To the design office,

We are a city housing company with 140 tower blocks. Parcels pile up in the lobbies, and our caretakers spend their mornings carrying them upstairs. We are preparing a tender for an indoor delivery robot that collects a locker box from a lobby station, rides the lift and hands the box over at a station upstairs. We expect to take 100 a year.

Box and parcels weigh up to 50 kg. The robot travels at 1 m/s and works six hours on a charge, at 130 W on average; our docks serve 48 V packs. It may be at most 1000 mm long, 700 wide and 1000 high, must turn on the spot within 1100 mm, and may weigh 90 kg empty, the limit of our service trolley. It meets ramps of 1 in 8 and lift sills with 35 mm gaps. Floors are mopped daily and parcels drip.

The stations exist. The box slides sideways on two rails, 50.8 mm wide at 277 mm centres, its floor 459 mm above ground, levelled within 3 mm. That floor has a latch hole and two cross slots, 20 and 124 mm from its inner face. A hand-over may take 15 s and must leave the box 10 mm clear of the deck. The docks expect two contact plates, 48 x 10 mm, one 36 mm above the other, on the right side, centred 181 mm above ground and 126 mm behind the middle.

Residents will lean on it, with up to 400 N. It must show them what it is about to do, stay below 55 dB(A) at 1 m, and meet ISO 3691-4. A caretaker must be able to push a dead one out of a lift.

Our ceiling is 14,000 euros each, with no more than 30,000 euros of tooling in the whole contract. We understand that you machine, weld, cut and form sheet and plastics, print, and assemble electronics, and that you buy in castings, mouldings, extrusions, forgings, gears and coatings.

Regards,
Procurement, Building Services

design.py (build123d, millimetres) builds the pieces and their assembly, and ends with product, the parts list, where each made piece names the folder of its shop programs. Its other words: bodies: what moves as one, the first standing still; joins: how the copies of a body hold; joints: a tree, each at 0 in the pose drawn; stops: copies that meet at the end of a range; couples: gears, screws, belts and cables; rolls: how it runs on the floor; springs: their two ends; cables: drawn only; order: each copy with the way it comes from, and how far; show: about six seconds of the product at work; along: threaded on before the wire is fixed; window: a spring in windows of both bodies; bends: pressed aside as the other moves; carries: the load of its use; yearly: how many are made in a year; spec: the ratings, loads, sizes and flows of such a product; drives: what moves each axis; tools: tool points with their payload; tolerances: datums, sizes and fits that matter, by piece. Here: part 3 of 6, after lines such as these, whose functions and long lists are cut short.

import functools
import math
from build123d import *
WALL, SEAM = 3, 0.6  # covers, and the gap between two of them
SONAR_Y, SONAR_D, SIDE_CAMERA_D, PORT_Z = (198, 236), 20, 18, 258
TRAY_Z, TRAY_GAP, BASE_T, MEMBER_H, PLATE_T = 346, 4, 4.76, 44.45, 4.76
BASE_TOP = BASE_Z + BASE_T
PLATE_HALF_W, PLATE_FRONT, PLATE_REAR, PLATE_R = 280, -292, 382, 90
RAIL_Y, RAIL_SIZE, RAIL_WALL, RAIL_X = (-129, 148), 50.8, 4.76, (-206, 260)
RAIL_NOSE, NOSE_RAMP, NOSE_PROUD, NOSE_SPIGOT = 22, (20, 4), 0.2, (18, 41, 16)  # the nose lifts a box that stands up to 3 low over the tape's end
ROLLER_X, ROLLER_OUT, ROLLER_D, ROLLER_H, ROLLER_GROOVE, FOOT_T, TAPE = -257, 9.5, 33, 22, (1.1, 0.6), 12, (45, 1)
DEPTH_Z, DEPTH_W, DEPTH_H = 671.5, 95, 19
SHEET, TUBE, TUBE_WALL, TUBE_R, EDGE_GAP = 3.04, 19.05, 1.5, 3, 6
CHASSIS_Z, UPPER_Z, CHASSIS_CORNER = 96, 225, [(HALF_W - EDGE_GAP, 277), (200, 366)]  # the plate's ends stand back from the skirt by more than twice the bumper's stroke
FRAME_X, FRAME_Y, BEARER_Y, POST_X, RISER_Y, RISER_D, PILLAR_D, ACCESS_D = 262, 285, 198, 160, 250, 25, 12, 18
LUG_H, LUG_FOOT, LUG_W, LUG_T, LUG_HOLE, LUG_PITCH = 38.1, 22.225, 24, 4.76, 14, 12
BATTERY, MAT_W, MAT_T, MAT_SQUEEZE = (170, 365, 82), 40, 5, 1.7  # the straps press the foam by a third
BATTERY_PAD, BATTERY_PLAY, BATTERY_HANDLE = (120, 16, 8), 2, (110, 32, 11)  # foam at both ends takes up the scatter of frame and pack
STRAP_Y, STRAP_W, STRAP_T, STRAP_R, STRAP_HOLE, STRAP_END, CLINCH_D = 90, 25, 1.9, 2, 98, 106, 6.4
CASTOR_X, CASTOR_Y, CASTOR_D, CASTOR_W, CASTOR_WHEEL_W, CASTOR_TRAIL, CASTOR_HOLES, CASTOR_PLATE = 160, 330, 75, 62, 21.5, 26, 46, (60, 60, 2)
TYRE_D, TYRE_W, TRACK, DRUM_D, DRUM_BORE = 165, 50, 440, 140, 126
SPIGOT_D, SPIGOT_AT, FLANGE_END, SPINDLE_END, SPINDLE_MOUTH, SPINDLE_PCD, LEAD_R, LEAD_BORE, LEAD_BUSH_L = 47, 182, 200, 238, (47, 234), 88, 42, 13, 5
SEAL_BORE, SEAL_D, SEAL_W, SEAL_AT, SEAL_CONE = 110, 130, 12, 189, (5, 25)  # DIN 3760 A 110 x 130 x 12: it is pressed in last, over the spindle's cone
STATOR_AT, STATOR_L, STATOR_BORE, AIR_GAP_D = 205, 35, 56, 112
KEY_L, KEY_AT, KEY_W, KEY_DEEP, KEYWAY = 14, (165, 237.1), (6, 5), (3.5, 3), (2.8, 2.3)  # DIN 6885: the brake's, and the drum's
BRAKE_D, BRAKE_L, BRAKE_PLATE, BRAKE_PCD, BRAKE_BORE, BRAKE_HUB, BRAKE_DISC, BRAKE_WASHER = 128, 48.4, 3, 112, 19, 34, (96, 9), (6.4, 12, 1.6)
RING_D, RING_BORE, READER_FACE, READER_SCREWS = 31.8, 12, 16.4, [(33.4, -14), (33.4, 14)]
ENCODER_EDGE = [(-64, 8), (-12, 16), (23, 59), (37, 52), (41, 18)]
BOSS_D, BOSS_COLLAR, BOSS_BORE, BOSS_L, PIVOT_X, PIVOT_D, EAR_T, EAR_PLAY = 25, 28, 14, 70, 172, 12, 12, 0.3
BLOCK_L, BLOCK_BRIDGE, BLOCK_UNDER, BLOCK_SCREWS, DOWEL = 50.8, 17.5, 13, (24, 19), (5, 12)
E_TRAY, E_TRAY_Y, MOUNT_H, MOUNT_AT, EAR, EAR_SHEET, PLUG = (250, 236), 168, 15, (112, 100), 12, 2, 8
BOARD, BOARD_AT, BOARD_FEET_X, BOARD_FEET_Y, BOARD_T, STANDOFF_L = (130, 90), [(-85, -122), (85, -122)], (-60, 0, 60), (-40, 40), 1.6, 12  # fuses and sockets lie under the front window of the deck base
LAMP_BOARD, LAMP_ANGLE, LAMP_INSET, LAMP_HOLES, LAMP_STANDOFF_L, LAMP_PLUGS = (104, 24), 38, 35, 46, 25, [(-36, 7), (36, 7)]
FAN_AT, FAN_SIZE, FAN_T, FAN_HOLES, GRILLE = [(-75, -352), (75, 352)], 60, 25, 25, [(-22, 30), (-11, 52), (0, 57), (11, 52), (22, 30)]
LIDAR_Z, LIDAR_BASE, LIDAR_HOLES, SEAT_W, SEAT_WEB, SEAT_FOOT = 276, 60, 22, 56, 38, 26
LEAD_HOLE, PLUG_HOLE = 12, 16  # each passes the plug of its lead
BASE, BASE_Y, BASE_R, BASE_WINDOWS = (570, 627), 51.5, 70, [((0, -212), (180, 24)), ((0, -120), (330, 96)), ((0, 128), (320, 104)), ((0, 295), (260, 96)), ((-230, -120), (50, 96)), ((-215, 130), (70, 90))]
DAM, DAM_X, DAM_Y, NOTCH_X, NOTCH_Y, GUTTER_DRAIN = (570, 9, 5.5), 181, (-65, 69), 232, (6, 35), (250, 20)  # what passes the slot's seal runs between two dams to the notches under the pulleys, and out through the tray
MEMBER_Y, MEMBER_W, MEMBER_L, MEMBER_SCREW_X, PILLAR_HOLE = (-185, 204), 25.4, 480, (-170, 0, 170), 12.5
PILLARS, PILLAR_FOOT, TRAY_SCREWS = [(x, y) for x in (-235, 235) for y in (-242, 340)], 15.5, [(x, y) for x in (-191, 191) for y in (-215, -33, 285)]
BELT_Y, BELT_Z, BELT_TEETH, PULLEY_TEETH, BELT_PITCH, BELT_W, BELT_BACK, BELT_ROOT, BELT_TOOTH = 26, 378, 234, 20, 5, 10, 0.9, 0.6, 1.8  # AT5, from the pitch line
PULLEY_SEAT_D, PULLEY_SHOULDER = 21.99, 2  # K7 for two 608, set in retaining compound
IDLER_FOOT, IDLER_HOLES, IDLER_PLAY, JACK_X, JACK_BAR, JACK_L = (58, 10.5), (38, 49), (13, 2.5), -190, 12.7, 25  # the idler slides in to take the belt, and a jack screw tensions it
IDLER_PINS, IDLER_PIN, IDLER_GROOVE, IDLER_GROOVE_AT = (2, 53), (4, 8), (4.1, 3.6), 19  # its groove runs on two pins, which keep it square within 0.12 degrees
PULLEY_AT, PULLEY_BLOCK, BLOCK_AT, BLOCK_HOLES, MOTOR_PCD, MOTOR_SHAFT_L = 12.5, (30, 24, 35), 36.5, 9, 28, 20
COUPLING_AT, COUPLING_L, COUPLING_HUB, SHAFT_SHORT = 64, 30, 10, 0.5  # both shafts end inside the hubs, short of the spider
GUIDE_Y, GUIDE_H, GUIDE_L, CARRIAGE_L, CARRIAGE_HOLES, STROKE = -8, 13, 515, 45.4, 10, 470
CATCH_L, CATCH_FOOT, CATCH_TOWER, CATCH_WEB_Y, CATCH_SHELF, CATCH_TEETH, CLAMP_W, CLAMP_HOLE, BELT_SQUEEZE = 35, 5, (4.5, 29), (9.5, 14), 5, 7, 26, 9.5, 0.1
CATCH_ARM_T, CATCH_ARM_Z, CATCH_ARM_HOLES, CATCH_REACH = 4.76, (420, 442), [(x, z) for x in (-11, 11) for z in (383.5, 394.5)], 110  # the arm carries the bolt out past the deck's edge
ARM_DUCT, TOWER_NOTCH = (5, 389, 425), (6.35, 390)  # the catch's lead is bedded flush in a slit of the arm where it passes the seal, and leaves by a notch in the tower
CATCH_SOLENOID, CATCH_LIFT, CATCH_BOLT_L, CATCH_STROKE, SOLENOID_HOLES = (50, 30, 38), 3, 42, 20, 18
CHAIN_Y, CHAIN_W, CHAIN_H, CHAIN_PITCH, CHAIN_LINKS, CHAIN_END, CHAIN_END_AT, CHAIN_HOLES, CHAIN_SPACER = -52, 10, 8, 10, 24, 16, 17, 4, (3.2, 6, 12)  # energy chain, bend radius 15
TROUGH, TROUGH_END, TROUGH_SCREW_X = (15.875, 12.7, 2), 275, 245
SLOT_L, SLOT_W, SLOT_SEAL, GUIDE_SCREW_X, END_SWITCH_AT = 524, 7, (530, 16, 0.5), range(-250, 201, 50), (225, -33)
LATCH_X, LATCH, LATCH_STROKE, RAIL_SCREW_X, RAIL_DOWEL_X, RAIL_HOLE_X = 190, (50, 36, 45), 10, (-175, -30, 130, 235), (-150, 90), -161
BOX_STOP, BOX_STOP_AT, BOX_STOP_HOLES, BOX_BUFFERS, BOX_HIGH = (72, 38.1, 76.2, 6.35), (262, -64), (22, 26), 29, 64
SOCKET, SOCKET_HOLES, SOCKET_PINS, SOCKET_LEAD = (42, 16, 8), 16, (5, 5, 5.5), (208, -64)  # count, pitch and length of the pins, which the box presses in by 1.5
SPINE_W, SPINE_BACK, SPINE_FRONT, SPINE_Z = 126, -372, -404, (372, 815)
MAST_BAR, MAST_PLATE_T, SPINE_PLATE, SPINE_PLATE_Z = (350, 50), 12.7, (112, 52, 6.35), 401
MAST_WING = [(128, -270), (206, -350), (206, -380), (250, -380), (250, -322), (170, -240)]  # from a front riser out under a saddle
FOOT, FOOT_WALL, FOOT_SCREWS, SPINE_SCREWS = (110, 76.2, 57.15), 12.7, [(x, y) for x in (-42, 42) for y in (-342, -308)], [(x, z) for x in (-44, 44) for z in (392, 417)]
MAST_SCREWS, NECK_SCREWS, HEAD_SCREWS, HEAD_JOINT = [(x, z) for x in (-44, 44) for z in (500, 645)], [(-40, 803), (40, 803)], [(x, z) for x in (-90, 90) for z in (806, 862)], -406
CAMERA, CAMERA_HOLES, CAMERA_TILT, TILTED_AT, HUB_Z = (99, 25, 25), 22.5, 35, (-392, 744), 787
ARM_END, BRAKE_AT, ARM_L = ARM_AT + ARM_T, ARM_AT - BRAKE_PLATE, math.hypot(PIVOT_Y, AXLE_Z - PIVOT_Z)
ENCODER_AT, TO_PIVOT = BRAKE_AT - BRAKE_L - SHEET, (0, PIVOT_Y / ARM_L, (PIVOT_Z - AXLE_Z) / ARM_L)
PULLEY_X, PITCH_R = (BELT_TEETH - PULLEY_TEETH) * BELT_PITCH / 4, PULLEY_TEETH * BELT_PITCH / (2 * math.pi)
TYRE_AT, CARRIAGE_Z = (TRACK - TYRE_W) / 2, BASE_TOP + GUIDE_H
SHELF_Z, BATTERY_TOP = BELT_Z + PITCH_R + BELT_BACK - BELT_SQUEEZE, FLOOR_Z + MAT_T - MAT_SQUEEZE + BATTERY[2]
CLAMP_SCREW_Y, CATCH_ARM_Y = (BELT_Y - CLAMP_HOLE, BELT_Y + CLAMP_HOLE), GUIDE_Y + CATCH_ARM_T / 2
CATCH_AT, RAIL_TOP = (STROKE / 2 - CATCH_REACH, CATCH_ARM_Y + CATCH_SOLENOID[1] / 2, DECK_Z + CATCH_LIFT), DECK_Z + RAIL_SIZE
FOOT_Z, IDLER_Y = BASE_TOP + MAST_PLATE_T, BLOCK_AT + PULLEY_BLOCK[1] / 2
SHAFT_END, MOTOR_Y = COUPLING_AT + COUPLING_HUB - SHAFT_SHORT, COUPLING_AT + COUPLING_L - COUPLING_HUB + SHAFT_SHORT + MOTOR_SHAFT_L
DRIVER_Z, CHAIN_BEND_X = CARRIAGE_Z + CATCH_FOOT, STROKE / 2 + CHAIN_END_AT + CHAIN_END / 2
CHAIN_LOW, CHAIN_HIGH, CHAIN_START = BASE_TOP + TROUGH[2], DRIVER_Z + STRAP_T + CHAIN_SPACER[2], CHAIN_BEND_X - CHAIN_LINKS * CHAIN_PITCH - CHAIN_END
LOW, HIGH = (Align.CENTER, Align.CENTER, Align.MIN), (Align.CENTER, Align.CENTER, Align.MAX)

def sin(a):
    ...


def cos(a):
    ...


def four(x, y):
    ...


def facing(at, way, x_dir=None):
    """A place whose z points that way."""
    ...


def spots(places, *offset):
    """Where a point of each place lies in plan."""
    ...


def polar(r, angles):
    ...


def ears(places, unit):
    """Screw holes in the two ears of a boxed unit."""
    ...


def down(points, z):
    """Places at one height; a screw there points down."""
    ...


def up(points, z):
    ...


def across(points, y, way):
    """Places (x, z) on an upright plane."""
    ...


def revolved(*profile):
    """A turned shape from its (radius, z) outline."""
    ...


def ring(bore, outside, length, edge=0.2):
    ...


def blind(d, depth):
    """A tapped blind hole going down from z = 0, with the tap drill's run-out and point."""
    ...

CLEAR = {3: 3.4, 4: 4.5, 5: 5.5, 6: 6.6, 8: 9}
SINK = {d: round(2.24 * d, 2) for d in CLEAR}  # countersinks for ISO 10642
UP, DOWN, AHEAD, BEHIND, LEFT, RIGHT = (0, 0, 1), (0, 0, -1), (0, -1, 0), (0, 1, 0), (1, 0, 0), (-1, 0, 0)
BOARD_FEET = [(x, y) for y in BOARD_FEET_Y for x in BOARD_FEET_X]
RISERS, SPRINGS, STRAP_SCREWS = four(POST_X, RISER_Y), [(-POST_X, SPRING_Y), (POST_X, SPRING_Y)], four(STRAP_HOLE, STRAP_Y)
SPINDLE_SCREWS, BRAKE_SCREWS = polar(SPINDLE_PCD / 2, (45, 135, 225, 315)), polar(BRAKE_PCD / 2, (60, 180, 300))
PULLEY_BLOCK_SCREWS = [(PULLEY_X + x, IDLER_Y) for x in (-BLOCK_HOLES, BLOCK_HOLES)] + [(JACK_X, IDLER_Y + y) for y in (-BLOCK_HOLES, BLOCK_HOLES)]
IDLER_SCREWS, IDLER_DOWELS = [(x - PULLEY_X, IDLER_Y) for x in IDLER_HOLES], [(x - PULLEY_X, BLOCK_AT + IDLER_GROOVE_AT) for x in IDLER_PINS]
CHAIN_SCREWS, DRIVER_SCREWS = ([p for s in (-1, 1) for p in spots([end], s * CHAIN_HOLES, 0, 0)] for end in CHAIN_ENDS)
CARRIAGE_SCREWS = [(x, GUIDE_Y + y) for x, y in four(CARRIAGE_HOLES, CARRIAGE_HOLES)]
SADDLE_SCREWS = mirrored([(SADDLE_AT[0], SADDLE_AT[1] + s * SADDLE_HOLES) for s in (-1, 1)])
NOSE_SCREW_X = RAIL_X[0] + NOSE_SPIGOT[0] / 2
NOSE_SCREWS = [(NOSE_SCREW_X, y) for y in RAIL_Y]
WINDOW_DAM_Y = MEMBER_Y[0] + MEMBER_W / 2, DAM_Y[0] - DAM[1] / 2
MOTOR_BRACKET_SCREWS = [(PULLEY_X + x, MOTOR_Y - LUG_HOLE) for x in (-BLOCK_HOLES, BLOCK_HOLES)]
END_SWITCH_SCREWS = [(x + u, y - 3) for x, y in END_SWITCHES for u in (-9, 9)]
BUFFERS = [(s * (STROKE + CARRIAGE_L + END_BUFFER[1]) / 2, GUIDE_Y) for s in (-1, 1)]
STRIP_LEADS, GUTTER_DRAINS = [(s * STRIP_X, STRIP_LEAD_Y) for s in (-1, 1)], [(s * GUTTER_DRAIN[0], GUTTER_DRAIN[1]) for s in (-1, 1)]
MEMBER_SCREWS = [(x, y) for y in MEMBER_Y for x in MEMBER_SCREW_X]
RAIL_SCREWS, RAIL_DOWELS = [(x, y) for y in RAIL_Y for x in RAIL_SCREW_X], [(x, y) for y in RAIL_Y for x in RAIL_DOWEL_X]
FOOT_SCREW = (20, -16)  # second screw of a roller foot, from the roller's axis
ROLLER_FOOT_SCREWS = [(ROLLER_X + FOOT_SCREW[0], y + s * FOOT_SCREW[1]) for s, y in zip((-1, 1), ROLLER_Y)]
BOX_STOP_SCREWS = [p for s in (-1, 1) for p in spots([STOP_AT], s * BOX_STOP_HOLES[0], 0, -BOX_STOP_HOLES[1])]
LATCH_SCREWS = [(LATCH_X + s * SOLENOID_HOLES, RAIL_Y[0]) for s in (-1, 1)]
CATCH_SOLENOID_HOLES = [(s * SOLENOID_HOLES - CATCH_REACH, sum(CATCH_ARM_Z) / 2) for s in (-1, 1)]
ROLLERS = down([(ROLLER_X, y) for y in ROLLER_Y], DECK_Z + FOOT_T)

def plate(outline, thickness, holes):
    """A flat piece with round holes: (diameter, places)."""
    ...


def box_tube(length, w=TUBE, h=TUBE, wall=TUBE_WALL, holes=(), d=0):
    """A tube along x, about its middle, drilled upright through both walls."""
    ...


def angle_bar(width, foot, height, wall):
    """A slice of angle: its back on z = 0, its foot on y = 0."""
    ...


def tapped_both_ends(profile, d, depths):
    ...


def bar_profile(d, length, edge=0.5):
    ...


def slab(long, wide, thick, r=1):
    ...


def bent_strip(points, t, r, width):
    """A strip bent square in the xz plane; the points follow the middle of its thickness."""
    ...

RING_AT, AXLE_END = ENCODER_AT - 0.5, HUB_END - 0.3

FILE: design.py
def make_encoder_plate():
    with BuildSketch() as outline:
        Polygon(*[(x, -y) for x, y in ENCODER_EDGE], *ENCODER_EDGE[::-1], align=None)
        fillet(outline.vertices(), 5)
    return plate(outline.sketch, SHEET, [(22, [(0, 0)]), (CLEAR[6], BRAKE_SCREWS), (3, READER_SCREWS)])


# Deck
def make_deck_base():
    with BuildSketch() as outline:
        with Locations((0, BASE_Y)):
            RectangleRounded(*BASE, BASE_R)
        for at, size in BASE_WINDOWS:
            with Locations(at):
                RectangleRounded(*size, 10, mode=Mode.SUBTRACT)
        with Locations(*[(s * BASE[0] / 2, sum(NOTCH_Y) / 2) for s in (-1, 1)]):  # they drain the gutter, and let the belt pass under the pulleys' flanges
            RectangleRounded(BASE[0] - 2 * NOTCH_X, NOTCH_Y[1] - NOTCH_Y[0], 6, mode=Mode.SUBTRACT)
    return plate(outline.sketch, BASE_T, [(CLEAR[8], RISERS), (LEAD_HOLE, STRIP_LEADS), (CLEAR[4], PULLEY_BLOCK_SCREWS), (CLEAR[6], MEMBER_SCREWS + PILLARS), (4, TRAY_SCREWS + MOTOR_BRACKET_SCREWS + IDLER_SCREWS + BUFFERS),
                                          (3, END_SWITCH_SCREWS + CHAIN_SCREWS + [(TROUGH_SCREW_X, CHAIN_Y)] + [(x, GUIDE_Y) for x in GUIDE_SCREW_X]), (IDLER_PIN[0] - 0.02, IDLER_DOWELS)])


def make_cross_member():
    with BuildPart() as member:
        add(box_tube(MEMBER_L, MEMBER_W, MEMBER_H, WALL, MEMBER_SCREW_X, CLEAR[6]))
        with Locations(*[(x, 0, MEMBER_H / 2) for x in MEMBER_SCREW_X]):  # pillars stand inside the tube and take the screws
            Hole(PILLAR_HOLE / 2, WALL)
    return member.part


def make_deck_pillar():
    return tapped_both_ends(bar_profile(PILLAR_D, MEMBER_H - WALL), 6, (13, 13))


CORNER_PILLAR = [*bar_profile(PILLAR_FOOT, MEMBER_H)[:3], (PILLAR_FOOT / 2, MEMBER_H - WALL), (PILLAR_D / 2, MEMBER_H - WALL), *bar_profile(PILLAR_D, MEMBER_H)[3:]]


def make_corner_pillar():
    """The shell lies on its shoulder; its spigot passes the shell and carries the plate."""
    return tapped_both_ends(CORNER_PILLAR, 6, (13, 13))


def make_gutter_dam():
    return slab(*DAM)


def make_window_dam():
    return slab(WINDOW_DAM_Y[1] - WINDOW_DAM_Y[0], *DAM[1:])


def make_deck_plate():
    with BuildSketch() as outline:
        with Locations((0, (PLATE_FRONT + PLATE_REAR) / 2)):
            RectangleRounded(2 * PLATE_HALF_W, PLATE_REAR - PLATE_FRONT, PLATE_R)
        with Locations((0, GUIDE_Y)):  # too narrow for a finger
            SlotOverall(SLOT_L, SLOT_W, mode=Mode.SUBTRACT)
    with BuildPart() as deck:
        add(plate(outline.sketch, PLATE_T, [(CLEAR[5], ROLLER_FOOT_SCREWS + BOX_STOP_SCREWS + spots(ROLLERS, 0, 0, 0)), (DOWEL[0], RAIL_DOWELS), (CLEAR[4], RAIL_SCREWS + NOSE_SCREWS + LATCH_SCREWS),
                                            (PLUG_HOLE, [(LATCH_X, RAIL_Y[0]), SOCKET_LEAD])]))
        with Locations(*down(MEMBER_SCREWS + PILLARS, PLATE_T)):  # ISO 10642
            CounterSinkHole(CLEAR[6] / 2, 6.72, counter_sink_angle=90)
    return deck.part


def rail_tube():
    """A rail, with x as on the deck and z from its underside."""
    with BuildPart() as rail:
        add(Pos(sum(RAIL_X) / 2, 0, RAIL_SIZE / 2) * box_tube(RAIL_X[1] - RAIL_X[0], RAIL_SIZE, RAIL_SIZE, RAIL_WALL))
        for d, places in ((4, RAIL_SCREW_X), (5, RAIL_DOWEL_X), (CLEAR[4], [NOSE_SCREW_X])):
            with Locations(*[(x, 0) for x in places]):
                Cylinder(d / 2, RAIL_WALL, align=LOW, mode=Mode.SUBTRACT)
    return rail.part


def make_rear_rail():
    return rail_tube()


def make_front_rail():
    with BuildPart() as rail:
        add(rail_tube())
        with Locations(facing((RAIL_HOLE_X, -RAIL_SIZE / 2, RAIL_SIZE / 2), BEHIND)):
            Cylinder(2, RAIL_WALL, align=LOW, mode=Mode.SUBTRACT)
        with BuildSketch():  # the latch enters from below, and its bolt passes the top
            with Locations((LATCH_X, 0)):
                RectangleRounded(LATCH[0] + 2, LATCH[1] + 2, 4)
        extrude(amount=RAIL_WALL, mode=Mode.SUBTRACT)
        with Locations((LATCH_X, 0, RAIL_SIZE)):
            Hole(6.25, RAIL_WALL)
    return rail.part


NOSE_H = RAIL_SIZE + TAPE[1] + NOSE_PROUD


def nose_sections():
    """Head and spigot, seen along the rail."""
    with BuildSketch(Plane.YZ) as head:
        RectangleRounded(RAIL_SIZE, NOSE_H, TUBE_R, align=(Align.CENTER, Align.MIN))
    with BuildSketch(Plane.YZ) as spigot:
        with Locations((0, RAIL_WALL)):
            RectangleRounded(*NOSE_SPIGOT[1:], 2, align=(Align.CENTER, Align.MIN))
    return head.sketch, spigot.sketch


def make_rail_nose():
    """x counts from the tube's end, and z from its underside; the spigot lies on the tube's floor."""
    (head, spigot), (run, rise) = nose_sections(), NOSE_RAMP
    with BuildPart() as nose:
        extrude(head, amount=-RAIL_NOSE)
        extrude(spigot, amount=NOSE_SPIGOT[0])
        chamfer(nose.edges().group_by(Axis.X)[-1], 0.5)
        with BuildSketch(Plane.XZ):
            Polygon((-RAIL_NOSE, NOSE_H), (-RAIL_NOSE, NOSE_H - rise), (run - RAIL_NOSE, NOSE_H), align=None)
        extrude(amount=RAIL_SIZE, both=True, mode=Mode.SUBTRACT)
        with Locations((NOSE_SPIGOT[0] / 2, 0, 0)):
            Hole(2)
    return nose.part


def make_roller_foot():
    """Its origin lies under the roller; it is turned over for the other rail."""
    reach, inner, outer = RAIL_X[0] - RAIL_NOSE - 0.5 - ROLLER_X, ROLLER_OUT + 14, 16
    with BuildSketch() as outline:
        with BuildLine():
            Polyline((0, outer), (reach, outer), (reach, -inner), (0, -inner), (-outer, -9), (-outer, 0))
            RadiusArc((-outer, 0), (0, outer), outer)
        make_face()
        fillet([v for v in outline.vertices() if v.Y < -1 and v.X < 1], 10)
    return plate(outline.sketch, FOOT_T, [(CLEAR[5], [(0, 0)]), (5, [FOOT_SCREW])])


ROLLER = [(8.3, 0), (ROLLER_D / 2 - 1.5, 0), (ROLLER_D / 2, 1.5), (ROLLER_D / 2, ROLLER_H - 1.5), (ROLLER_D / 2 - 1.5, ROLLER_H), (8.3, ROLLER_H), (7.98, ROLLER_H - 0.3), (7.98, ROLLER_H - 5),
          (6.5, ROLLER_H - 5), (6.5, 5), (7.98, 5), (7.98, 0.3)]
ROLLER_PIN = [(0, 0), (3.6, 0), (4, 0.4), (4, ROLLER_H + 1), (5.2, ROLLER_H + 1), (5.2, ROLLER_H + 2), (12, ROLLER_H + 2), (12, ROLLER_H + 4), (11, ROLLER_H + 5), (0, ROLLER_H + 5)]


def make_roller():
    with BuildPart() as roller:
        add(revolved(*ROLLER))
        add(Pos(0, 0, (ROLLER_H - ROLLER_GROOVE[0]) / 2) * sleeve(ROLLER_D - 2 * ROLLER_GROOVE[1], 2 * ROLLER_D, ROLLER_GROOVE[0]), mode=Mode.SUBTRACT)
    return roller.part


def make_roller_pin():
    with BuildPart() as pin:
        add(revolved(*ROLLER_PIN))
        add(Rot(180, 0, 0) * blind(5, 15), mode=Mode.SUBTRACT)
    return pin.part


def make_box_stop():
    """Its back lies on z = 0, y up. It holds the buffers and the socket above the rails"""
    wall = BOX_STOP[3]
    with BuildPart() as stop:
        add(angle_bar(*BOX_STOP))
        for s in (-1, 1):
            with Locations(facing((s * BOX_STOP_HOLES[0], 0, -BOX_STOP_HOLES[1]), AHEAD)):
                Hole(2.5, wall)
            for d, x in ((4, BOX_BUFFERS), (CLEAR[3], SOCKET_HOLES)):
                with Locations((s * x, BOX_HIGH)):
                    Hole(d / 2, wall)
    return stop.part


def make_pulley_block():
    """Its origin lies on the shaft; z runs along it, x up."""
    w, long, h = PULLEY_BLOCK
    foot = BASE_TOP - BELT_Z
    with BuildPart() as block:
        with Locations((foot, 0, 0)):
            Box(h, w, long, align=(Align.MIN, Align.CENTER, Align.MIN))
        with Locations((0, 0, long)):
            CounterBoreHole(9, PULLEY_SEAT_D / 2, long - PULLEY_SHOULDER)
        add([facing((foot, y, long / 2), RIGHT) * blind(4, 8.5) for y in (-BLOCK_HOLES, BLOCK_HOLES)], mode=Mode.SUBTRACT)
    return block.part


def idler_slot():
    start, end = IDLER_HOLES[0] - IDLER_PLAY[0], IDLER_HOLES[1] + IDLER_PLAY[1]
    with BuildSketch(Plane.YZ.offset(BASE_TOP - BELT_Z)) as slot:
        with Locations(((start + end) / 2, PULLEY_BLOCK[1] / 2)):
            SlotCenterToCenter(end - start, CLEAR[4])
    return slot.sketch


def make_idler_block():
    """As the pulley block, with a slotted foot toward the middle of the deck and a guide groove along its underside."""
    (w, long, h), (toe, thick), foot = PULLEY_BLOCK, IDLER_FOOT, BASE_TOP - BELT_Z
    with BuildPart() as block:
        with BuildSketch() as outline:
            Polygon((foot, -w / 2), (foot + h, -w / 2), (foot + h, w / 2), (foot + thick, w / 2), (foot + thick, toe), (foot, toe), align=None)
            fillet(outline.vertices().sort_by_distance((foot + thick, w / 2, 0))[0], 7)
            chamfer(outline.vertices().sort_by_distance((foot + h, -w / 2, 0))[0], 6)  # room under the deck shell
        extrude(amount=long)
        with Locations((0, 0, long)):
            CounterBoreHole(9, PULLEY_SEAT_D / 2, long - PULLEY_SHOULDER)
        extrude(idler_slot(), amount=thick, mode=Mode.SUBTRACT)
        with Locations((foot, 0, IDLER_GROOVE_AT)):
            Box(2 * IDLER_GROOVE[1], 2 * toe, IDLER_GROOVE[0], mode=Mode.SUBTRACT)
    return block.part


def make_jack_block():
    with BuildPart() as block:
        Box(JACK_BAR, PULLEY_BLOCK[0], JACK_BAR, align=LOW)
        with Locations((0, -BLOCK_HOLES), (0, BLOCK_HOLES)):
            Hole(2)
        with Locations(facing((0, 0, IDLER_FOOT[1] / 2), LEFT)):
            Hole(2.5)
    return block.part


COLLAR_AT = BLOCK_AT + PULLEY_BLOCK[1]
PULLEY_SHAFT = [(0, PULLEY_AT), (3.5, PULLEY_AT), (3.99, PULLEY_AT + 0.5), (3.99, BLOCK_AT + 1), (4, BLOCK_AT + 1.5), (4, COLLAR_AT), (6, COLLAR_AT), (6, COLLAR_AT + 3), (3.99, COLLAR_AT + 3), (3.99, SHAFT_END - 0.5), (3.5, SHAFT_END), (0, SHAFT_END)]
SHAFT_FLATS, FLAT_L = (PULLEY_AT + 3, COUPLING_AT + COUPLING_HUB / 2), 6.35


def make_pulley_shaft():
    with BuildPart() as shaft:
        add(revolved(*PULLEY_SHAFT))
        with Locations(*[(3, 0, z) for z in SHAFT_FLATS]):  # flats for the set screws
            Box(2, 8, FLAT_L, align=(Align.MIN, Align.CENTER, Align.CENTER), mode=Mode.SUBTRACT)
    return shaft.part


MOTOR_SCREWS = polar(MOTOR_PCD / 2, (45, 135, 225, 315))


def make_motor_bracket():
    with BuildPart() as bracket:
        add(angle_bar(PULLEY_BLOCK[0], LUG_FOOT, LUG_H, LUG_T))
        with Locations(*[facing((x, 0, -LUG_HOLE), BEHIND) for x in (-BLOCK_HOLES, BLOCK_HOLES)]):
            Cylinder(CLEAR[4] / 2, 4 * LUG_T, mode=Mode.SUBTRACT)
        with Locations((0, BELT_Z - BASE_TOP)):
            Hole(11, LUG_T)
            with Locations(*MOTOR_SCREWS):
                Hole(CLEAR[3] / 2, LUG_T)
    return bracket.part


TOWER_Y, HEEL_Y, TOE_Y = (CATCH_ARM_Y - CATCH_ARM_T - CATCH_TOWER[0], CATCH_ARM_Y - CATCH_ARM_T), GUIDE_Y - 13.5, BELT_Y + CLAMP_W / 2
SHELF_H, CHANNEL, TOOTH_GAP = SHELF_Z - CARRIAGE_Z, (BELT_W + 0.6, BELT_BACK + BELT_ROOT - BELT_SQUEEZE), (3.7, BELT_TOOTH + BELT_BACK + 0.1)  # widths and depths for the belt
TOOTH_GAPS = [facing(((k - CATCH_TEETH // 2) * BELT_PITCH, BELT_Y, SHELF_H), UP, BEHIND) for k in range(CATCH_TEETH)]


def catch_outline():
    with BuildSketch() as outline:
        with Locations((0, (HEEL_Y + TOE_Y) / 2)):
            Rectangle(CATCH_L, TOE_Y - HEEL_Y)
        chamfer(outline.vertices().group_by(Axis.Y)[-1], 5)  # room for the pulley blocks
    return outline.sketch


def make_catch():
    """It carries the arm, and holds seven teeth of the belt; y as on the deck, z from the carriage's top."""
    (y0, y1), (y2, y3), high, under = TOWER_Y, CATCH_WEB_Y, CATCH_TOWER[1], SHELF_H - CATCH_SHELF
    with BuildPart() as catch:
        with BuildSketch(Plane.YZ):
            Polygon((HEEL_Y, 0), (y3, 0), (y3, under), (TOE_Y, under), (TOE_Y, SHELF_H), (y2, SHELF_H), (y2, CATCH_FOOT), (y1, CATCH_FOOT), (y1, high), (y0, high), (y0, CATCH_FOOT), (HEEL_Y, CATCH_FOOT), align=None)
        extrude(amount=CATCH_L / 2, both=True)
        extrude(catch_outline(), amount=high, mode=Mode.INTERSECT)
        with Locations((0, sum(TOWER_Y) / 2, TOWER_NOTCH[1] - CARRIAGE_Z)):
            Box(TOWER_NOTCH[0], CATCH_TOWER[0], high, align=LOW, mode=Mode.SUBTRACT)
        with Locations(*down(CARRIAGE_SCREWS, CATCH_FOOT)):
            Hole(CLEAR[3] / 2, CATCH_FOOT)
        with Locations(*across([(x, z - CARRIAGE_Z) for x, z in CATCH_ARM_HOLES], y0, AHEAD)):
            Hole(CLEAR[4] / 2, CATCH_TOWER[0])
        with Locations((0, BELT_Y, SHELF_H)):
            Box(CATCH_L, *CHANNEL, align=HIGH, mode=Mode.SUBTRACT)
        with BuildSketch(*[Plane(p) for p in TOOTH_GAPS]):
            SlotCenterToCenter(BELT_W, TOOTH_GAP[0])
        extrude(amount=-TOOTH_GAP[1], mode=Mode.SUBTRACT)
        with Locations(*[(0, y, SHELF_H) for y in CLAMP_SCREW_Y]):
            Hole(1.5, CATCH_SHELF)
    return catch.part


def make_catch_arm():
    """It stands in the deck's slot; x counts from the carriage's middle, and y is the robot's z."""
    (low, high), half, foot, tip = CATCH_ARM_Z, CATCH_L / 2, CARRIAGE_Z + CATCH_FOOT, -CATCH_REACH - CATCH_SOLENOID[0] / 2
    with BuildSketch() as outline:
        Polygon((-half, foot), (half, foot), (half, high), (tip, high), (tip, low), (-half, low), align=None)
        fillet([v for v in outline.vertices() if v.Y > foot + 1], 5)
        with Locations((0, sum(ARM_DUCT[1:]) / 2)):
            SlotOverall(ARM_DUCT[2] - ARM_DUCT[1], ARM_DUCT[0], rotation=90, mode=Mode.SUBTRACT)
    return plate(outline.sketch, CATCH_ARM_T, [(4, CATCH_ARM_HOLES), (CLEAR[4], CATCH_SOLENOID_HOLES)])


def make_belt_clamp():
    with BuildSketch() as outline:
        with Locations((0, BELT_Y)):
            RectangleRounded(CATCH_L, CLAMP_W, 2)
    return plate(outline.sketch, STRAP_T, [(CLEAR[3], [(0, y) for y in CLAMP_SCREW_Y])])


def make_chain_driver():
    """It lies on the catch's heel, and carries the energy chain's moving end out over the end switches."""
    half, tip, near, far = CATCH_L / 2, CHAIN_END_AT + CHAIN_END / 2, TOWER_Y[0] - 0.1, CHAIN_Y - CHAIN_W / 2
    with BuildSketch() as outline:
        Polygon((-half, near), (-half, HEEL_Y), (tip - CHAIN_END, far), (tip, far), (tip, far + CHAIN_W), (half, HEEL_Y), (half, near), align=None)
    return plate(outline.sketch, STRAP_T, [(CLEAR[3], CARRIAGE_SCREWS[:2]), (3, [(x - STROKE / 2, y) for x, y in DRIVER_SCREWS])])


def make_chain_trough():
    """x as on the deck."""
    wide, high, wall = TROUGH
    with BuildPart() as trough:
        with BuildSketch(Plane.YZ.offset(CHAIN_START)):
            Rectangle(wide, high, align=(Align.CENTER, Align.MIN))
            with Locations((0, wall)):
                Rectangle(wide - 2 * wall, high, align=(Align.CENTER, Align.MIN), mode=Mode.SUBTRACT)
        extrude(amount=TROUGH_END - CHAIN_START)
        with Locations(*[(x, 0, wall) for x, _ in CHAIN_SCREWS]):
            Hole(CLEAR[3] / 2)
        with Locations((TROUGH_SCREW_X, 0, wall)):
            CounterSinkHole(CLEAR[3] / 2, SINK[3] / 2, counter_sink_angle=90)
    return trough.part


# Mast
def make_mast_plate():
    """It takes the mast's moment, and what leans or sits on the deck's nose, to the two front risers."""
    with BuildSketch() as outline:
        with Locations((0, -RISER_Y)):
            RectangleRounded(*MAST_BAR, 10)
        with Locations((0, SPINE_BACK)):
            RectangleRounded(FOOT[0], -RISER_Y - SPINE_BACK, 3, align=(Align.CENTER, Align.MIN))
        fillet([v for v in outline.vertices() if abs(abs(v.X) - FOOT[0] / 2) < 0.1 and v.Y > SPINE_BACK + FOOT[1]], 12)
        Polygon(*MAST_WING, align=None)
        Polygon(*[(-x, y) for x, y in MAST_WING[::-1]], align=None)
        fillet([v for v in outline.vertices() if abs(v.X) > FOOT[0] and v.Y < -RISER_Y], 10)
    return plate(outline.sketch, MAST_PLATE_T, [(CLEAR[8], RISERS[:2]), (CLEAR[6], FOOT_SCREWS), (4, SADDLE_SCREWS)])


def make_spine_plate():
    """It clamps the spine's web from flange to flange; x and y are the robot's x and z."""
    with BuildSketch() as outline:
        with Locations((0, SPINE_PLATE_Z)):
            RectangleRounded(*SPINE_PLATE[:2], 4)
    return plate(outline.sketch, SPINE_PLATE[2], [(CLEAR[6], SPINE_SCREWS)])


def make_mast_foot():
    """Its back lies on z = 0 and faces ahead, y up."""
    with BuildPart() as foot:
        add(angle_bar(*FOOT, FOOT_WALL))
        with Locations(*[facing((x, 0, SPINE_BACK - y), BEHIND) for x, y in FOOT_SCREWS]):
            Cylinder(3, FOOT_WALL, align=LOW, mode=Mode.SUBTRACT)
        with Locations(*[(x, z - FOOT_Z) for x, z in SPINE_SCREWS]):
            Hole(3, FOOT_WALL)
    return foot.part


SPINE = [(s * (SPINE_W - SHEET) / 2, z) for s, z in ((-1, SPINE_BACK - SPINE_FRONT), (-1, SHEET / 2), (1, SHEET / 2), (1, SPINE_BACK - SPINE_FRONT))]
SPINE_HOLES = [(CLEAR[6], SPINE_SCREWS), (CLEAR[4], MAST_SCREWS + NECK_SCREWS), (CLEAR[3], [(s * CAMERA_HOLES, DEPTH_Z) for s in (-1, 1)]), (50, [(0, z) for z in (470, 560)])]


def make_spine():
    """x and y are the robot's x and z; the web's back lies on z = 0."""
    with BuildPart() as spine:
        add(Pos(0, sum(SPINE_Z) / 2) * bent_strip(SPINE, SHEET, SHEET, SPINE_Z[1] - SPINE_Z[0]))
        for d, places in SPINE_HOLES:
            with Locations(*places):
                Cylinder(d / 2, 4 * SHEET, mode=Mode.SUBTRACT)
    return spine.part


# Boards
def board(size, holes):
    with BuildSketch() as outline:
        Rectangle(*size)
    return plate(outline.sketch, BOARD_T, [(3.2, holes)])


def make_power_board():
    return board(BOARD, BOARD_FEET)


def make_control_board():
    return board(BOARD, BOARD_FEET)


def make_lamp_board():
    return board(LAMP_BOARD, [(-LAMP_HOLES, 0), (LAMP_HOLES, 0)])


# Standard parts
def socket_screw(head, d, length, af):
    """head: its outline from the shank to the top."""
    top = head[-1][1]
    with BuildPart() as screw:
        add(revolved((0, -length), (0.38 * d, -length), (d / 2, 0.12 * d - length), *head, (0, top)))
        with BuildSketch(Plane.XY.offset(top)):
            RegularPolygon(af / 2, 6, major_radius=False)
        extrude(amount=-0.55 * af, mode=Mode.SUBTRACT)
    return screw.part


@functools.cache
def cap_screw(d, length):
    r, af = {3: (2.75, 2.5), 4: (3.5, 3), 5: (4.25, 4), 6: (5, 5), 8: (6.5, 6)}[d]
    return socket_screw([(d / 2, 0), (r, 0), (r, 0.9 * d), (r - 0.1 * d, d)], d, length, af)


@functools.cache
def button_screw(d, length):
    r, h, af = {3: (2.85, 1.65, 2), 4: (3.8, 2.2, 2.5), 5: (4.75, 2.75, 3), 6: (5.25, 3.3, 4)}[d]
    return socket_screw([(d / 2, 0), (r, 0), (r, 0.15 * h), (0.9 * r, 0.4 * h), (0.7 * r, 0.72 * h), (0.46 * r, h)], d, length, af)


def countersunk_screw(d, length):
    return socket_screw([(d / 2, -0.62 * d), (1.12 * d, 0)], d, length, 2 * d / 3)


def set_screw(d, length):
    return socket_screw([(d / 2, 0)], d, length, d / 2)


def tapping_screw(length):
    with BuildPart() as screw:
        add(revolved((0, -length), (0.2, -length), (1.1, 1.76 - length), (1.1, 0), (2.1, 0), (2.1, 1.06), (1.4, 1.83), (0, 1.83)))
        with Locations((0, 0, 1.83)):
            for a in (0, 90):
                Box(2.1, 0.5, 2, rotation=(0, 0, a), mode=Mode.SUBTRACT)
    return screw.part


def shoulder_screw(length):
    """ISO 7379, 10 with M8; the shoulder seats on z = 0."""
    return socket_screw([(4, -2.8), (3.125, -2.8), (3.125, 0), (5, 0), (5, length), (8, length), (8, length + 6.3), (7.3, length + 7)], 8, 13, 5)


def hex_nut():
    with BuildPart() as nut:
        with BuildSketch():
            RegularPolygon(2.75, 6, major_radius=False)
        extrude(amount=2.4)
        Hole(1.5)
    return nut.part


def lock_nut(d):
    af, body_h, high = {4: (7, 3.2, 5), 5: (8, 4.7, 6.2)}[d]
    with BuildPart() as nut:
        with BuildSketch():
            RegularPolygon(af / 2, 6, major_radius=False)
        extrude(amount=body_h)
        Cylinder(af / 2 - 0.5, high, align=LOW)
        Hole(d / 2)
    return nut.part


def clinch_nut(d, shank, outside):
    return revolved((d / 2, -0.9), (shank / 2, -0.9), (shank / 2, 0), (outside / 2, 0), (outside / 2, 2), (d / 2, 2))


def sleeve(bore, outside, length):
    with BuildPart() as part:
        Cylinder(outside / 2, length, align=LOW)
        Hole(bore / 2)
    return part.part


def inner_ring(bearing):
    return sleeve(bearing[0], bearing[3], bearing[2])


def outer_ring(bearing):
    return ring(bearing[3] + 0.4, bearing[1], bearing[2], 0.15)


def circlip(groove, lugs_to, band_to, t):
    """It lies in a groove of that diameter; its band and lugs reach in or out to the other two."""
    with BuildPart() as clip:
        with BuildSketch():
            Circle(max(groove, band_to) / 2)
            Circle(min(groove, band_to) / 2, mode=Mode.SUBTRACT)
            with Locations((0, -(groove + lugs_to) / 4)):
                Rectangle(9.5, abs(groove - lugs_to) / 2)
            Circle(groove / 2, mode=Mode.SUBTRACT if band_to > groove else Mode.INTERSECT)
            Rectangle(3.3, groove, align=(Align.CENTER, Align.MAX), mode=Mode.SUBTRACT)
            with Locations(*[(x, -(groove + lugs_to) / 4) for x in (-3.2, 3.2)]):
                Circle(0.8, mode=Mode.SUBTRACT)
        extrude(amount=t)
    return clip.part


def make_insert():
    return revolved((2, 0), (2.5, 0), (2.5, -8), (2, -8))


def parallel_key(width):
    with BuildPart() as key:
        with BuildSketch():
            SlotOverall(KEY_L, width)
        extrude(amount=width)
    return key.part


def make_bush():
    return revolved((6.03, 1), (10, 1), (10, 0), (BOSS_BORE / 2, 0), (BOSS_BORE / 2, -10.2), (6.6, -11), (6.03, -11))


def grommet(hole, wall, panel, bore=None):
    r, t, q = hole / 2, min(wall, 2), (bore or hole - 2 * wall) / 2
    return revolved((q, -t), (r + wall, -t), (r + wall, 0), (r, 0), (r, panel), (r + wall, panel), (r + wall, panel + t), (q, panel + t))


def make_rubber_mount():
    with BuildPart() as mount:
        Cylinder(7.5, MOUNT_H, align=LOW)
        with Locations(Pos(0, 0, MOUNT_H), Rot(180, 0, 0)):
            Hole(2, 6)
    return mount.part


def make_buffer():
    return revolved((0, -4), (2, -4), (2, 0), (5, 0), (5, 11), (4, 12), (0, 12))


def make_slide_tape(holes=()):
    with BuildSketch() as outline:
        with Locations((sum(RAIL_X) / 2, 0)):
            Rectangle(RAIL_X[1] - RAIL_X[0], TAPE[0])
    return plate(outline.sketch, TAPE[1], holes)


def make_slot_seal():
    """Its lip lies along y = 0, and is bent aside where the arm and its lead stand."""
    (long, wide, t), aside, start = SLOT_SEAL, CATCH_ARM_T / 2, (STROKE - CATCH_L) / 2
    with BuildPart() as seal:
        with BuildSketch():
            Polygon((-long / 2, 0), (start - 20, 0), (start, aside), (SLOT_L / 2 - 3, aside), (long / 2, 0), (long / 2, wide), (-long / 2, wide), align=None)
        extrude(amount=t / 2, both=True)
    return seal.part


RING_TERMINAL_HOLE = 3.2  # hole in the ring
RING_TERMINAL_B = 6.6  # ring's outer diameter
RING_TERMINAL_T = 0.8  # ring thickness
RING_TERMINAL_F = 5.5  # from the stud's axis to the sleeve
RING_TERMINAL_H = 10.5  # sleeve length
RING_TERMINAL_BARREL = 4.0  # barrel's outer diameter; its bore is BARREL - 2 T
RING_TERMINAL_BARRELL = 4.8  # barrel length
RING_TERMINAL_SLEEVE = 4.9  # sleeve diameter before crimping


def make_ring_terminal_terminal():
    with BuildPart() as terminal:
        with BuildSketch():
            Circle(RING_TERMINAL_B / 2)
            with Locations((RING_TERMINAL_F / 2 - 0.1, 0)):
                Rectangle(RING_TERMINAL_F - 0.2, 0.85 * RING_TERMINAL_BARREL)  # the neck, which runs into the barrel
            Circle(RING_TERMINAL_HOLE / 2, mode=Mode.SUBTRACT)
        extrude(amount=RING_TERMINAL_T)
        with BuildSketch(Plane.YZ.offset(RING_TERMINAL_F - 0.8)):
            with Locations((0, RING_TERMINAL_BARREL / 2)):
                Circle(RING_TERMINAL_BARREL / 2)
                Circle(RING_TERMINAL_BARREL / 2 - RING_TERMINAL_T, mode=Mode.SUBTRACT)
        extrude(amount=RING_TERMINAL_BARRELL)
    return terminal.part


def make_ring_terminal_sleeve():
    with BuildPart() as sleeve:
        with BuildSketch(Plane.YZ.offset(RING_TERMINAL_F)):
            with Locations((0, RING_TERMINAL_BARREL / 2)):
                Circle(RING_TERMINAL_SLEEVE / 2)
                Circle(RING_TERMINAL_BARREL / 2 + 0.03, mode=Mode.SUBTRACT)
        extrude(amount=RING_TERMINAL_H)
        fillet(sleeve.edges().filter_by(GeomType.CIRCLE).group_by(Axis.X)[-1].sort_by(SortBy.RADIUS)[-1], 0.2)
    return sleeve.part

def make_rail_plug():
    bore = RAIL_SIZE - 2 * RAIL_WALL
    with BuildPart() as plug:
        with BuildSketch():
            RectangleRounded(RAIL_SIZE, RAIL_SIZE, TUBE_R)
        extrude(amount=2)
        Box(bore - 2, bore - 2, 12, align=HIGH)
        with Locations(*[(0, 0, z) for z in (-3, -7, -11)]):  # thin ribs, which the tube bends back
            Box(bore + 0.6, bore + 0.6, 0.8)
        Box(bore - 5, bore - 5, 12, align=HIGH, mode=Mode.SUBTRACT)
    return plug.part


# Castor; the wheels trail along +x
CASTOR_AXLE = Pos(CASTOR_TRAIL, 0, CASTOR_D / 2 - CHASSIS_Z) * Rot(90, 0, 0)


def make_castor_plate():
    with BuildPart() as mount:
        Box(*CASTOR_PLATE, align=HIGH)
        fillet(mount.edges().filter_by(Axis.Z), 4)
        with GridLocations(CASTOR_HOLES, CASTOR_HOLES, 2, 2):
            Hole(3)
        Cylinder(21.6, 9, align=HIGH)  # ball race
        Cylinder(5, 42.7, align=HIGH)
    return mount.part


def make_castor_hood():
    gap = CASTOR_W - 2 * CASTOR_WHEEL_W
    with BuildPart() as hood:
        with BuildSketch(Plane(CASTOR_AXLE)):
            Circle(CASTOR_D / 2 + 3)
            Rectangle(3 * CASTOR_D, 3 * CASTOR_D, rotation=35, align=(Align.CENTER, Align.MAX), mode=Mode.SUBTRACT)
        extrude(amount=CASTOR_W / 2 - 0.5, both=True)
        with Locations((0, 0, -9.2)):
            Cylinder(gap / 2 + 1.5, CASTOR_D / 2, align=HIGH)
        with Locations(CASTOR_AXLE):
            Cylinder(0.3 * CASTOR_D, gap)
            with Locations((0, 0, (CASTOR_W + gap) / 4), (0, 0, -(CASTOR_W + gap) / 4)):
                Cylinder(CASTOR_D / 2 + 1, CASTOR_WHEEL_W, mode=Mode.SUBTRACT)
            Cylinder(3, CASTOR_W - 8)
        Cylinder(5.1, 42.9, align=HIGH, mode=Mode.SUBTRACT)
    return hood.part


def make_castor_wheel():
    out = CASTOR_W / 2
    with BuildPart() as wheel:
        with Locations((0, 0, out)):
            Cylinder(CASTOR_D / 2, CASTOR_WHEEL_W - 0.3, align=HIGH)
        fillet(wheel.edges().filter_by(GeomType.CIRCLE), 2.5)
        add(Pos(0, 0, out - 1.5) * sleeve(18, 54, 2), mode=Mode.SUBTRACT)
        Cylinder(3.1, CASTOR_W - 7.8, mode=Mode.SUBTRACT)
    return wheel.part


# Bought parts of the hub drive
def make_tyre():
    with BuildPart() as tyre:
        with Locations((0, 0, TYRE_AT)):
            Cylinder(TYRE_D / 2, TYRE_W, align=LOW)
            fillet(tyre.edges().filter_by(GeomType.CIRCLE), 7)
            Hole(DRUM_D / 2)
    return tyre.part


def make_stator():
    with BuildPart() as stator:
        add(Pos(0, 0, STATOR_AT) * sleeve(STATOR_BORE, AIR_GAP_D, STATOR_L))
        with BuildSketch(Plane.XY.offset(STATOR_AT)):  # slot mouths
            with PolarLocations(AIR_GAP_D / 2, 27, 180 / 27):
                Rectangle(5, 2.5)
        extrude(amount=STATOR_L, mode=Mode.SUBTRACT)
        add(Pos(0, 0, STATOR_AT - 3) * ring(72, 104, STATOR_L + 5, 1.5))  # end windings and Hall board
        with Locations((LEAD_R - 3, 0, STATOR_AT - 3.5)):
            Box(10, 12, 3, align=LOW)
    return stator.part


def make_rotor():
    with BuildPart() as rotor:
        add(Pos(0, 0, STATOR_AT) * sleeve(AIR_GAP_D + 1, DRUM_BORE, STATOR_L))
        with BuildSketch(Plane.XY.offset(STATOR_AT)):  # gaps between the magnets
            with PolarLocations(AIR_GAP_D / 2, 30):
                Rectangle(6, 1.5)
        extrude(amount=STATOR_L, mode=Mode.SUBTRACT)
    return rotor.part


def make_seal():
    r, q, lip = SEAL_BORE / 2, SEAL_D / 2, 0.5  # the spindle presses the lip back against its garter spring
    return revolved((q, 0), (q, SEAL_W - 1), (q - 0.5, SEAL_W), (q - 2.5, SEAL_W), (q - 2.5, 2.5), (r + 3.5, 2.5), (r + 2.5, 9.5), (r + 0.5, 9.5), (r - lip, 8.5), (r - lip, 7.5), (r + 1.5, 2), (r + 1.5, 0))


def make_brake():
    """Coil body, armature, sleeves, and the ground friction plate on which the disc rubs."""
    gap = BRAKE_DISC[1] + 0.2
    with BuildPart() as brake:
        with Locations((0, 0, BRAKE_AT - gap)):
            Cylinder(BRAKE_D / 2, BRAKE_L - gap, align=HIGH)
        with Locations((0, 0, BRAKE_AT)):
            Cylinder(BRAKE_D / 2, BRAKE_PLATE, align=LOW)
        add(Pos(0, 0, BRAKE_AT - gap - 7.4) * sleeve(BRAKE_D - 2, BRAKE_D + 2, 0.4), mode=Mode.SUBTRACT)
        with Locations(*down(BRAKE_SCREWS, BRAKE_AT)):
            Cylinder(5, gap + 1, align=HIGH)
            Hole(3.2)
        with Locations((0, 0, BRAKE_AT - BRAKE_L)):
            Cylinder(48, 3, mode=Mode.SUBTRACT)
            Hole(BRAKE_HUB / 2 + 0.5)
    return brake.part


def make_brake_disc():
    with BuildPart() as disc:
        with Locations((0, 0, BRAKE_AT - 0.1)):
            Cylinder(BRAKE_DISC[0] / 2, BRAKE_DISC[1], align=HIGH)
            Cylinder(BRAKE_HUB / 2, 20, align=HIGH)
            Box(BRAKE_BORE / 2 + KEYWAY[0], KEY_W[0], 20, align=(Align.MIN, Align.CENTER, Align.MAX), mode=Mode.SUBTRACT)
            Hole(BRAKE_BORE / 2)
    return disc.part


RING_SCREW = facing((RING_BORE / 2 + 5, 0, RING_AT - 14), LEFT)


def make_encoder_ring():
    with BuildPart() as part:
        with Locations((0, 0, RING_AT)):
            Cylinder(RING_D / 2, 10, align=HIGH)
            Cylinder(11, 18, align=HIGH)
            Hole(RING_BORE / 2)
        with Locations(RING_SCREW):
            Cylinder(1.5, 12, mode=Mode.SUBTRACT)
    return part.part


def make_encoder_reader():
    with BuildPart() as reader:
        with Locations((READER_FACE, 0, ENCODER_AT)):
            Box(25, 35, 10, align=(Align.MIN, Align.CENTER, Align.MAX))
        fillet(reader.edges().filter_by(Axis.Z), 1.5)
        with Locations(*up(READER_SCREWS, ENCODER_AT - 10)):
            CounterBoreHole(1.7, 2.9, 3.2)
        with Locations(facing((READER_FACE + 25, 0, ENCODER_AT - 5), LEFT)):
            Cylinder(3.4, 4, align=LOW)
    return reader.part


# Bought parts of the transfer; z runs along the shafts
def make_pulley():
    root, tip = PITCH_R - BELT_TOOTH - 0.1, PITCH_R - BELT_ROOT - 0.02
    with BuildPart() as pulley:
        Cylinder(11.5, 6, align=LOW)
        with Locations((0, 0, 6), (0, 0, 19.5)):
            Cylinder(18, 1.5, align=LOW)
        with BuildSketch(Plane.XY.offset(7.5)):
            Circle(tip)
            with PolarLocations(0, PULLEY_TEETH, 180 / PULLEY_TEETH):
                Polygon((root, -1.35), (tip + 0.3, -2.1), (tip + 0.3, 2.1), (root, 1.35), align=None, mode=Mode.SUBTRACT)
        extrude(amount=12)
        Hole(4)
        with Locations(facing((0, 0, 3), LEFT)):
            Cylinder(2, 12, align=LOW, mode=Mode.SUBTRACT)
    return pulley.part


def make_belt():
    """AT5, in the xy plane about its middle."""
    def point(s, h):
        half = BELT_TEETH * BELT_PITCH / 2
        side, s = (1, s) if s < half else (-1, s - half)
        a = math.degrees(max(0, s - 2 * PULLEY_X) / PITCH_R)
        return side * (min(s - PULLEY_X, PULLEY_X) + (PITCH_R + h) * sin(a)), side * (PITCH_R + h) * cos(a)

    tooth = [(-1.8, -BELT_ROOT), (-1.25, -BELT_TOOTH), (1.25, -BELT_TOOTH), (1.8, -BELT_ROOT)]
    with BuildPart() as belt:
        with BuildSketch():
            SlotCenterToCenter(2 * PULLEY_X, 2 * (PITCH_R + BELT_BACK))
            Polygon(*[point((k + 0.5) * BELT_PITCH + u, h) for k in range(BELT_TEETH) for u, h in tooth][::-1], align=None, mode=Mode.SUBTRACT)
        extrude(amount=BELT_W / 2, both=True)
    return belt.part


def guide_section(length, play):
    w, n = 6 + play, 5 + play
    half = [(w, -play), (w, 3.6), (n, 4.6), (n, 5.4), (w, 6.4), (w, 8 + play)]
    with BuildPart() as bar:
        with BuildSketch(Plane.YZ):
            Polygon(*half, *[(-y, z) for y, z in half[::-1]], align=None)
        extrude(amount=length / 2, both=True)
    return bar.part


def make_guide_rail():
    with BuildPart() as rail:
        add(guide_section(GUIDE_L, 0))
        with Locations((0, 0, 8)):
            with GridLocations(25, 1, 21, 1):
                CounterBoreHole(1.75, 3, 4.5)
    return rail.part


def make_carriage():
    with BuildPart() as carriage:
        with Locations((0, 0, 3)):
            Box(32.4, 27, GUIDE_H - 3, align=LOW)
            Box(CARRIAGE_L, 26.2, GUIDE_H - 3.5, align=LOW)
        add(guide_section(CARRIAGE_L, 0.1), mode=Mode.SUBTRACT)
        with Locations(*down(four(CARRIAGE_HOLES, CARRIAGE_HOLES), GUIDE_H)):
            Hole(1.5, 3.5)
    return carriage.part


def make_gear_motor():
    """Its face lies on z = 0, its body along +z."""
    with BuildPart() as motor:
        add(revolved((4.1, -2.5), (11, -2.5), (11, 0), (18, 0), (18, 39.5), (17.5, 39.5), (17.9, 40), (17.9, 96.5), (16, 96.5), (16, 110.5), (0, 110.5), (0, 7), (4.1, 7)))
        with Locations(*up(MOTOR_SCREWS, 0)):
            Hole(1.5, 7)
        with Locations((0, 0, 110.5)):
            Box(5, 15, 4.5, align=LOW)
    return motor.part


def make_motor_shaft():
    with BuildPart() as shaft:
        add(Pos(0, 0, -MOTOR_SHAFT_L) * revolved(*bar_profile(8, MOTOR_SHAFT_L + 6.9, 0.4)))
        with Locations((3, 0, -MOTOR_SHAFT_L)):
            Box(2, 8, 15, align=(Align.MIN, Align.CENTER, Align.MIN), mode=Mode.SUBTRACT)
    return shaft.part


COUPLING_SCREWS = (COUPLING_HUB / 2, COUPLING_L - COUPLING_HUB / 2)


def make_coupling():
    with BuildPart() as coupling:
        add(ring(8, 20, COUPLING_L, 0.4))
        with Locations((0, 0, COUPLING_L / 2)):  # the solid spider lies sunk between the jaws
            Cylinder(5, COUPLING_L - 2 * COUPLING_HUB - 2)
            with PolarLocations(10, 4, 45):
                Box(2, 3, COUPLING_L - 2 * COUPLING_HUB, mode=Mode.SUBTRACT)
        with Locations(*[facing((0, 0, z), LEFT) for z in COUPLING_SCREWS]):
            Cylinder(2, 11, align=LOW, mode=Mode.SUBTRACT)
    return coupling.part


def make_end_switch():
    with BuildPart() as switch:
        Box(28, 18, 10, align=LOW)
        with Locations((-9, -3), (9, -3)):
            Hole(1.7)
    return switch.part


def make_chain_end():
    with BuildPart() as end:
        Box(CHAIN_END, CHAIN_W, CHAIN_H, align=LOW)
        with Locations((-CHAIN_HOLES, 0, CHAIN_H), (CHAIN_HOLES, 0, CHAIN_H)):
            CounterBoreHole(CLEAR[3] / 2, 3, 3)
    return end.part


def make_energy_chain():
    run, high = CHAIN_BEND_X - CHAIN_START - CHAIN_END / 2, CHAIN_HIGH - CHAIN_LOW + CHAIN_H
    with BuildPart() as chain:
        with BuildSketch(Plane.XZ):
            with Locations((run, high / 2)):
                Circle(high / 2)
                Circle(high / 2 - CHAIN_H, mode=Mode.SUBTRACT)
                Rectangle(high, high, align=(Align.MAX, Align.CENTER), mode=Mode.SUBTRACT)
                with PolarLocations(high / 2, 4, -54, 144):
                    Rectangle(4, 3, mode=Mode.SUBTRACT)
            with Locations((CHAIN_END / 2, 0)):
                Rectangle(run - CHAIN_END / 2, CHAIN_H, align=(Align.MIN, Align.MIN))
            with Locations(*[(CHAIN_END / 2 + (k + 0.5) * CHAIN_PITCH, CHAIN_H) for k in range(CHAIN_LINKS)]):
                Rectangle(3, 4, mode=Mode.SUBTRACT)
        extrude(amount=CHAIN_W / 2, both=True)
        add(make_chain_end())
    return chain.part


def make_latch():
    with BuildPart() as latch:
        Box(*LATCH, align=LOW)
        fillet(latch.edges().filter_by(Axis.Z), 4)
        add(revolved((0, 10), (8, 10), (8, 20 + LATCH_STROKE), (6.05, 20 + LATCH_STROKE), (6.05, LATCH[2]), (0, LATCH[2])), mode=Mode.SUBTRACT)
        with Locations(*up([(-SOLENOID_HOLES, 0), (SOLENOID_HOLES, 0)], 0)):
            Hole(2, 9)
    return latch.part


def make_latch_bolt():
    top = RAIL_SIZE + LATCH_STROKE - 1.5  # drawn in, it lies 1.5 under the rail's top
    return revolved((0, 10 + LATCH_STROKE), (7.9, 10 + LATCH_STROKE), (7.9, 20 + LATCH_STROKE), (6, 20 + LATCH_STROKE), (6, top - 2), (4.5, top), (0, top))


CATCH_TAPS = [(x + CATCH_REACH, z - CATCH_AT[2]) for x, z in CATCH_SOLENOID_HOLES]


def make_catch_solenoid():
    with BuildPart() as solenoid:
        add(slab(*CATCH_SOLENOID, 3))
        add(revolved((0, 5), (8, 5), (8, 13 + CATCH_STROKE), (6.05, 13 + CATCH_STROKE), (6.05, CATCH_SOLENOID[2]), (0, CATCH_SOLENOID[2])), mode=Mode.SUBTRACT)
        with Locations(*across(CATCH_TAPS, -CATCH_SOLENOID[1] / 2, AHEAD)):
            Hole(2, 9)
    return solenoid.part


def make_catch_bolt():
    """Drawn in, it lies 7 under the box's floor; pushed out, it stands 13 in it."""
    return revolved((0, 5), (7.9, 5), (7.9, 13), (6, 13), (6, CATCH_BOLT_L - 1.5), (4.5, CATCH_BOLT_L), (0, CATCH_BOLT_L))


def make_box_socket():
    """Its pins point along the box's way, so that each meets its own pad only."""
    count, pitch, long = SOCKET_PINS
    with BuildPart() as socket:
        add(slab(*SOCKET, 3))
        with Locations((0, 0, SOCKET[2])):
            with GridLocations(pitch, 0, count, 1):
                Cylinder(1.25, long, align=LOW)
        fillet(socket.edges().group_by(Axis.Z)[-1], 1)
        with Locations(*up([(-SOCKET_HOLES, 0), (SOCKET_HOLES, 0)], 0)):
            Hole(1.5, 7)
    return socket.part


# Supply, electronics and sensors
BATTERY_PLUG = facing((0, BATTERY[1] / 2, 55), BEHIND, LEFT)  # on its end, so that the pack lifts over the bearer and slides out at the rear


def make_battery():
    with BuildPart() as battery:
        Box(*BATTERY, align=LOW)
        fillet(battery.edges().filter_by(Axis.Z), 6)
        chamfer(battery.edges().group_by(Axis.Z)[-1], 2)
        with Locations(BATTERY_PLUG):
            Box(32, 18, PLUG, align=LOW)
        wide, reach, bar = BATTERY_HANDLE
        with BuildSketch(Plane((0, BATTERY[1] / 2, BATTERY[2] - 4))):
            RectangleRounded(wide, 2 * reach, 14)
            RectangleRounded(wide - 2 * bar, 2 * (reach - bar + 3), 6, mode=Mode.SUBTRACT)
        extrude(amount=-bar)
    return battery.part


def boxed(unit, fins=0):
    """A cased unit with two ears and its plugs."""
    _, (long, wide, high), plugs = unit
    with BuildPart() as case:
        Box(long, wide, high, align=LOW)
        fillet(case.edges().filter_by(Axis.Z), 3)
        if fins:
            with Locations((0, wide / 2 - fins / 2, high)):
                with GridLocations(10, 0, long // 10 - 1, 1):
                    Box(6, fins, 16, mode=Mode.SUBTRACT)
        Box(long + 2 * EAR, min(wide - 6, 24), EAR_SHEET, align=LOW)
        with Locations(*ears([Pos()], unit)):
            Hole(CLEAR[3] / 2)
        with Locations(*down(plugs, high)):
            Box(11, 9, PLUG, align=LOW)
    return case.part


def make_fan():
    with BuildPart() as fan:
        with BuildSketch():
            RectangleRounded(FAN_SIZE, FAN_SIZE, 4)
            Circle(FAN_SIZE / 2 - 1.5, mode=Mode.SUBTRACT)
            Circle(13)
            with Locations(*four(FAN_HOLES, FAN_HOLES)):
                Circle(CLEAR[4] / 2, mode=Mode.SUBTRACT)
        extrude(amount=FAN_T)
        for a in (45, 135):  # struts
            Box(FAN_SIZE, 4, 3, rotation=(0, 0, a), align=LOW)
        with Locations((0, 0, FAN_T / 2 + 1.5)):
            with PolarLocations(19.5, 7):
                Box(15.5, 1.2, 19, rotation=(40, 0, 0))
    return fan.part


def make_lidar():
    with BuildPart() as lidar:
        with BuildSketch():
            RectangleRounded(LIDAR_BASE, LIDAR_BASE, 6)
        extrude(amount=26)
        add(revolved((0, 26), (29, 26), (29, 44), (27.5, 45), (25, 65), (23, 67), (0, 67)))
        with Locations(*up(four(LIDAR_HOLES, LIDAR_HOLES), 0)):
            Hole(1.5, 6)
    return lidar.part


def make_sonar():
    """z = 0 lies on the band's outside."""
    r = SONAR_D / 2 - 0.1
    return revolved((0, -0.8), (7, -0.8), (7.5, 0), (r, 0), (r, -WALL), (12, -WALL), (12, -WALL - 2), (9, -WALL - 2), (9, -20), (0, -20))


def lens_barrel(d, length):
    """It looks along +z, its rim on z = 0."""
    return revolved((0, -0.6), (0.15 * d, -0.8), (0.25 * d, -1.5), (0.38 * d, 0), (d / 2, 0), (d / 2, -length), (0, -length))


def make_side_camera():
    with BuildPart() as camera:
        add(lens_barrel(SIDE_CAMERA_D - 0.2, WALL))
        with Locations((0, 0, -WALL)):
            Box(26, 26, 17, align=HIGH)
    return camera.part
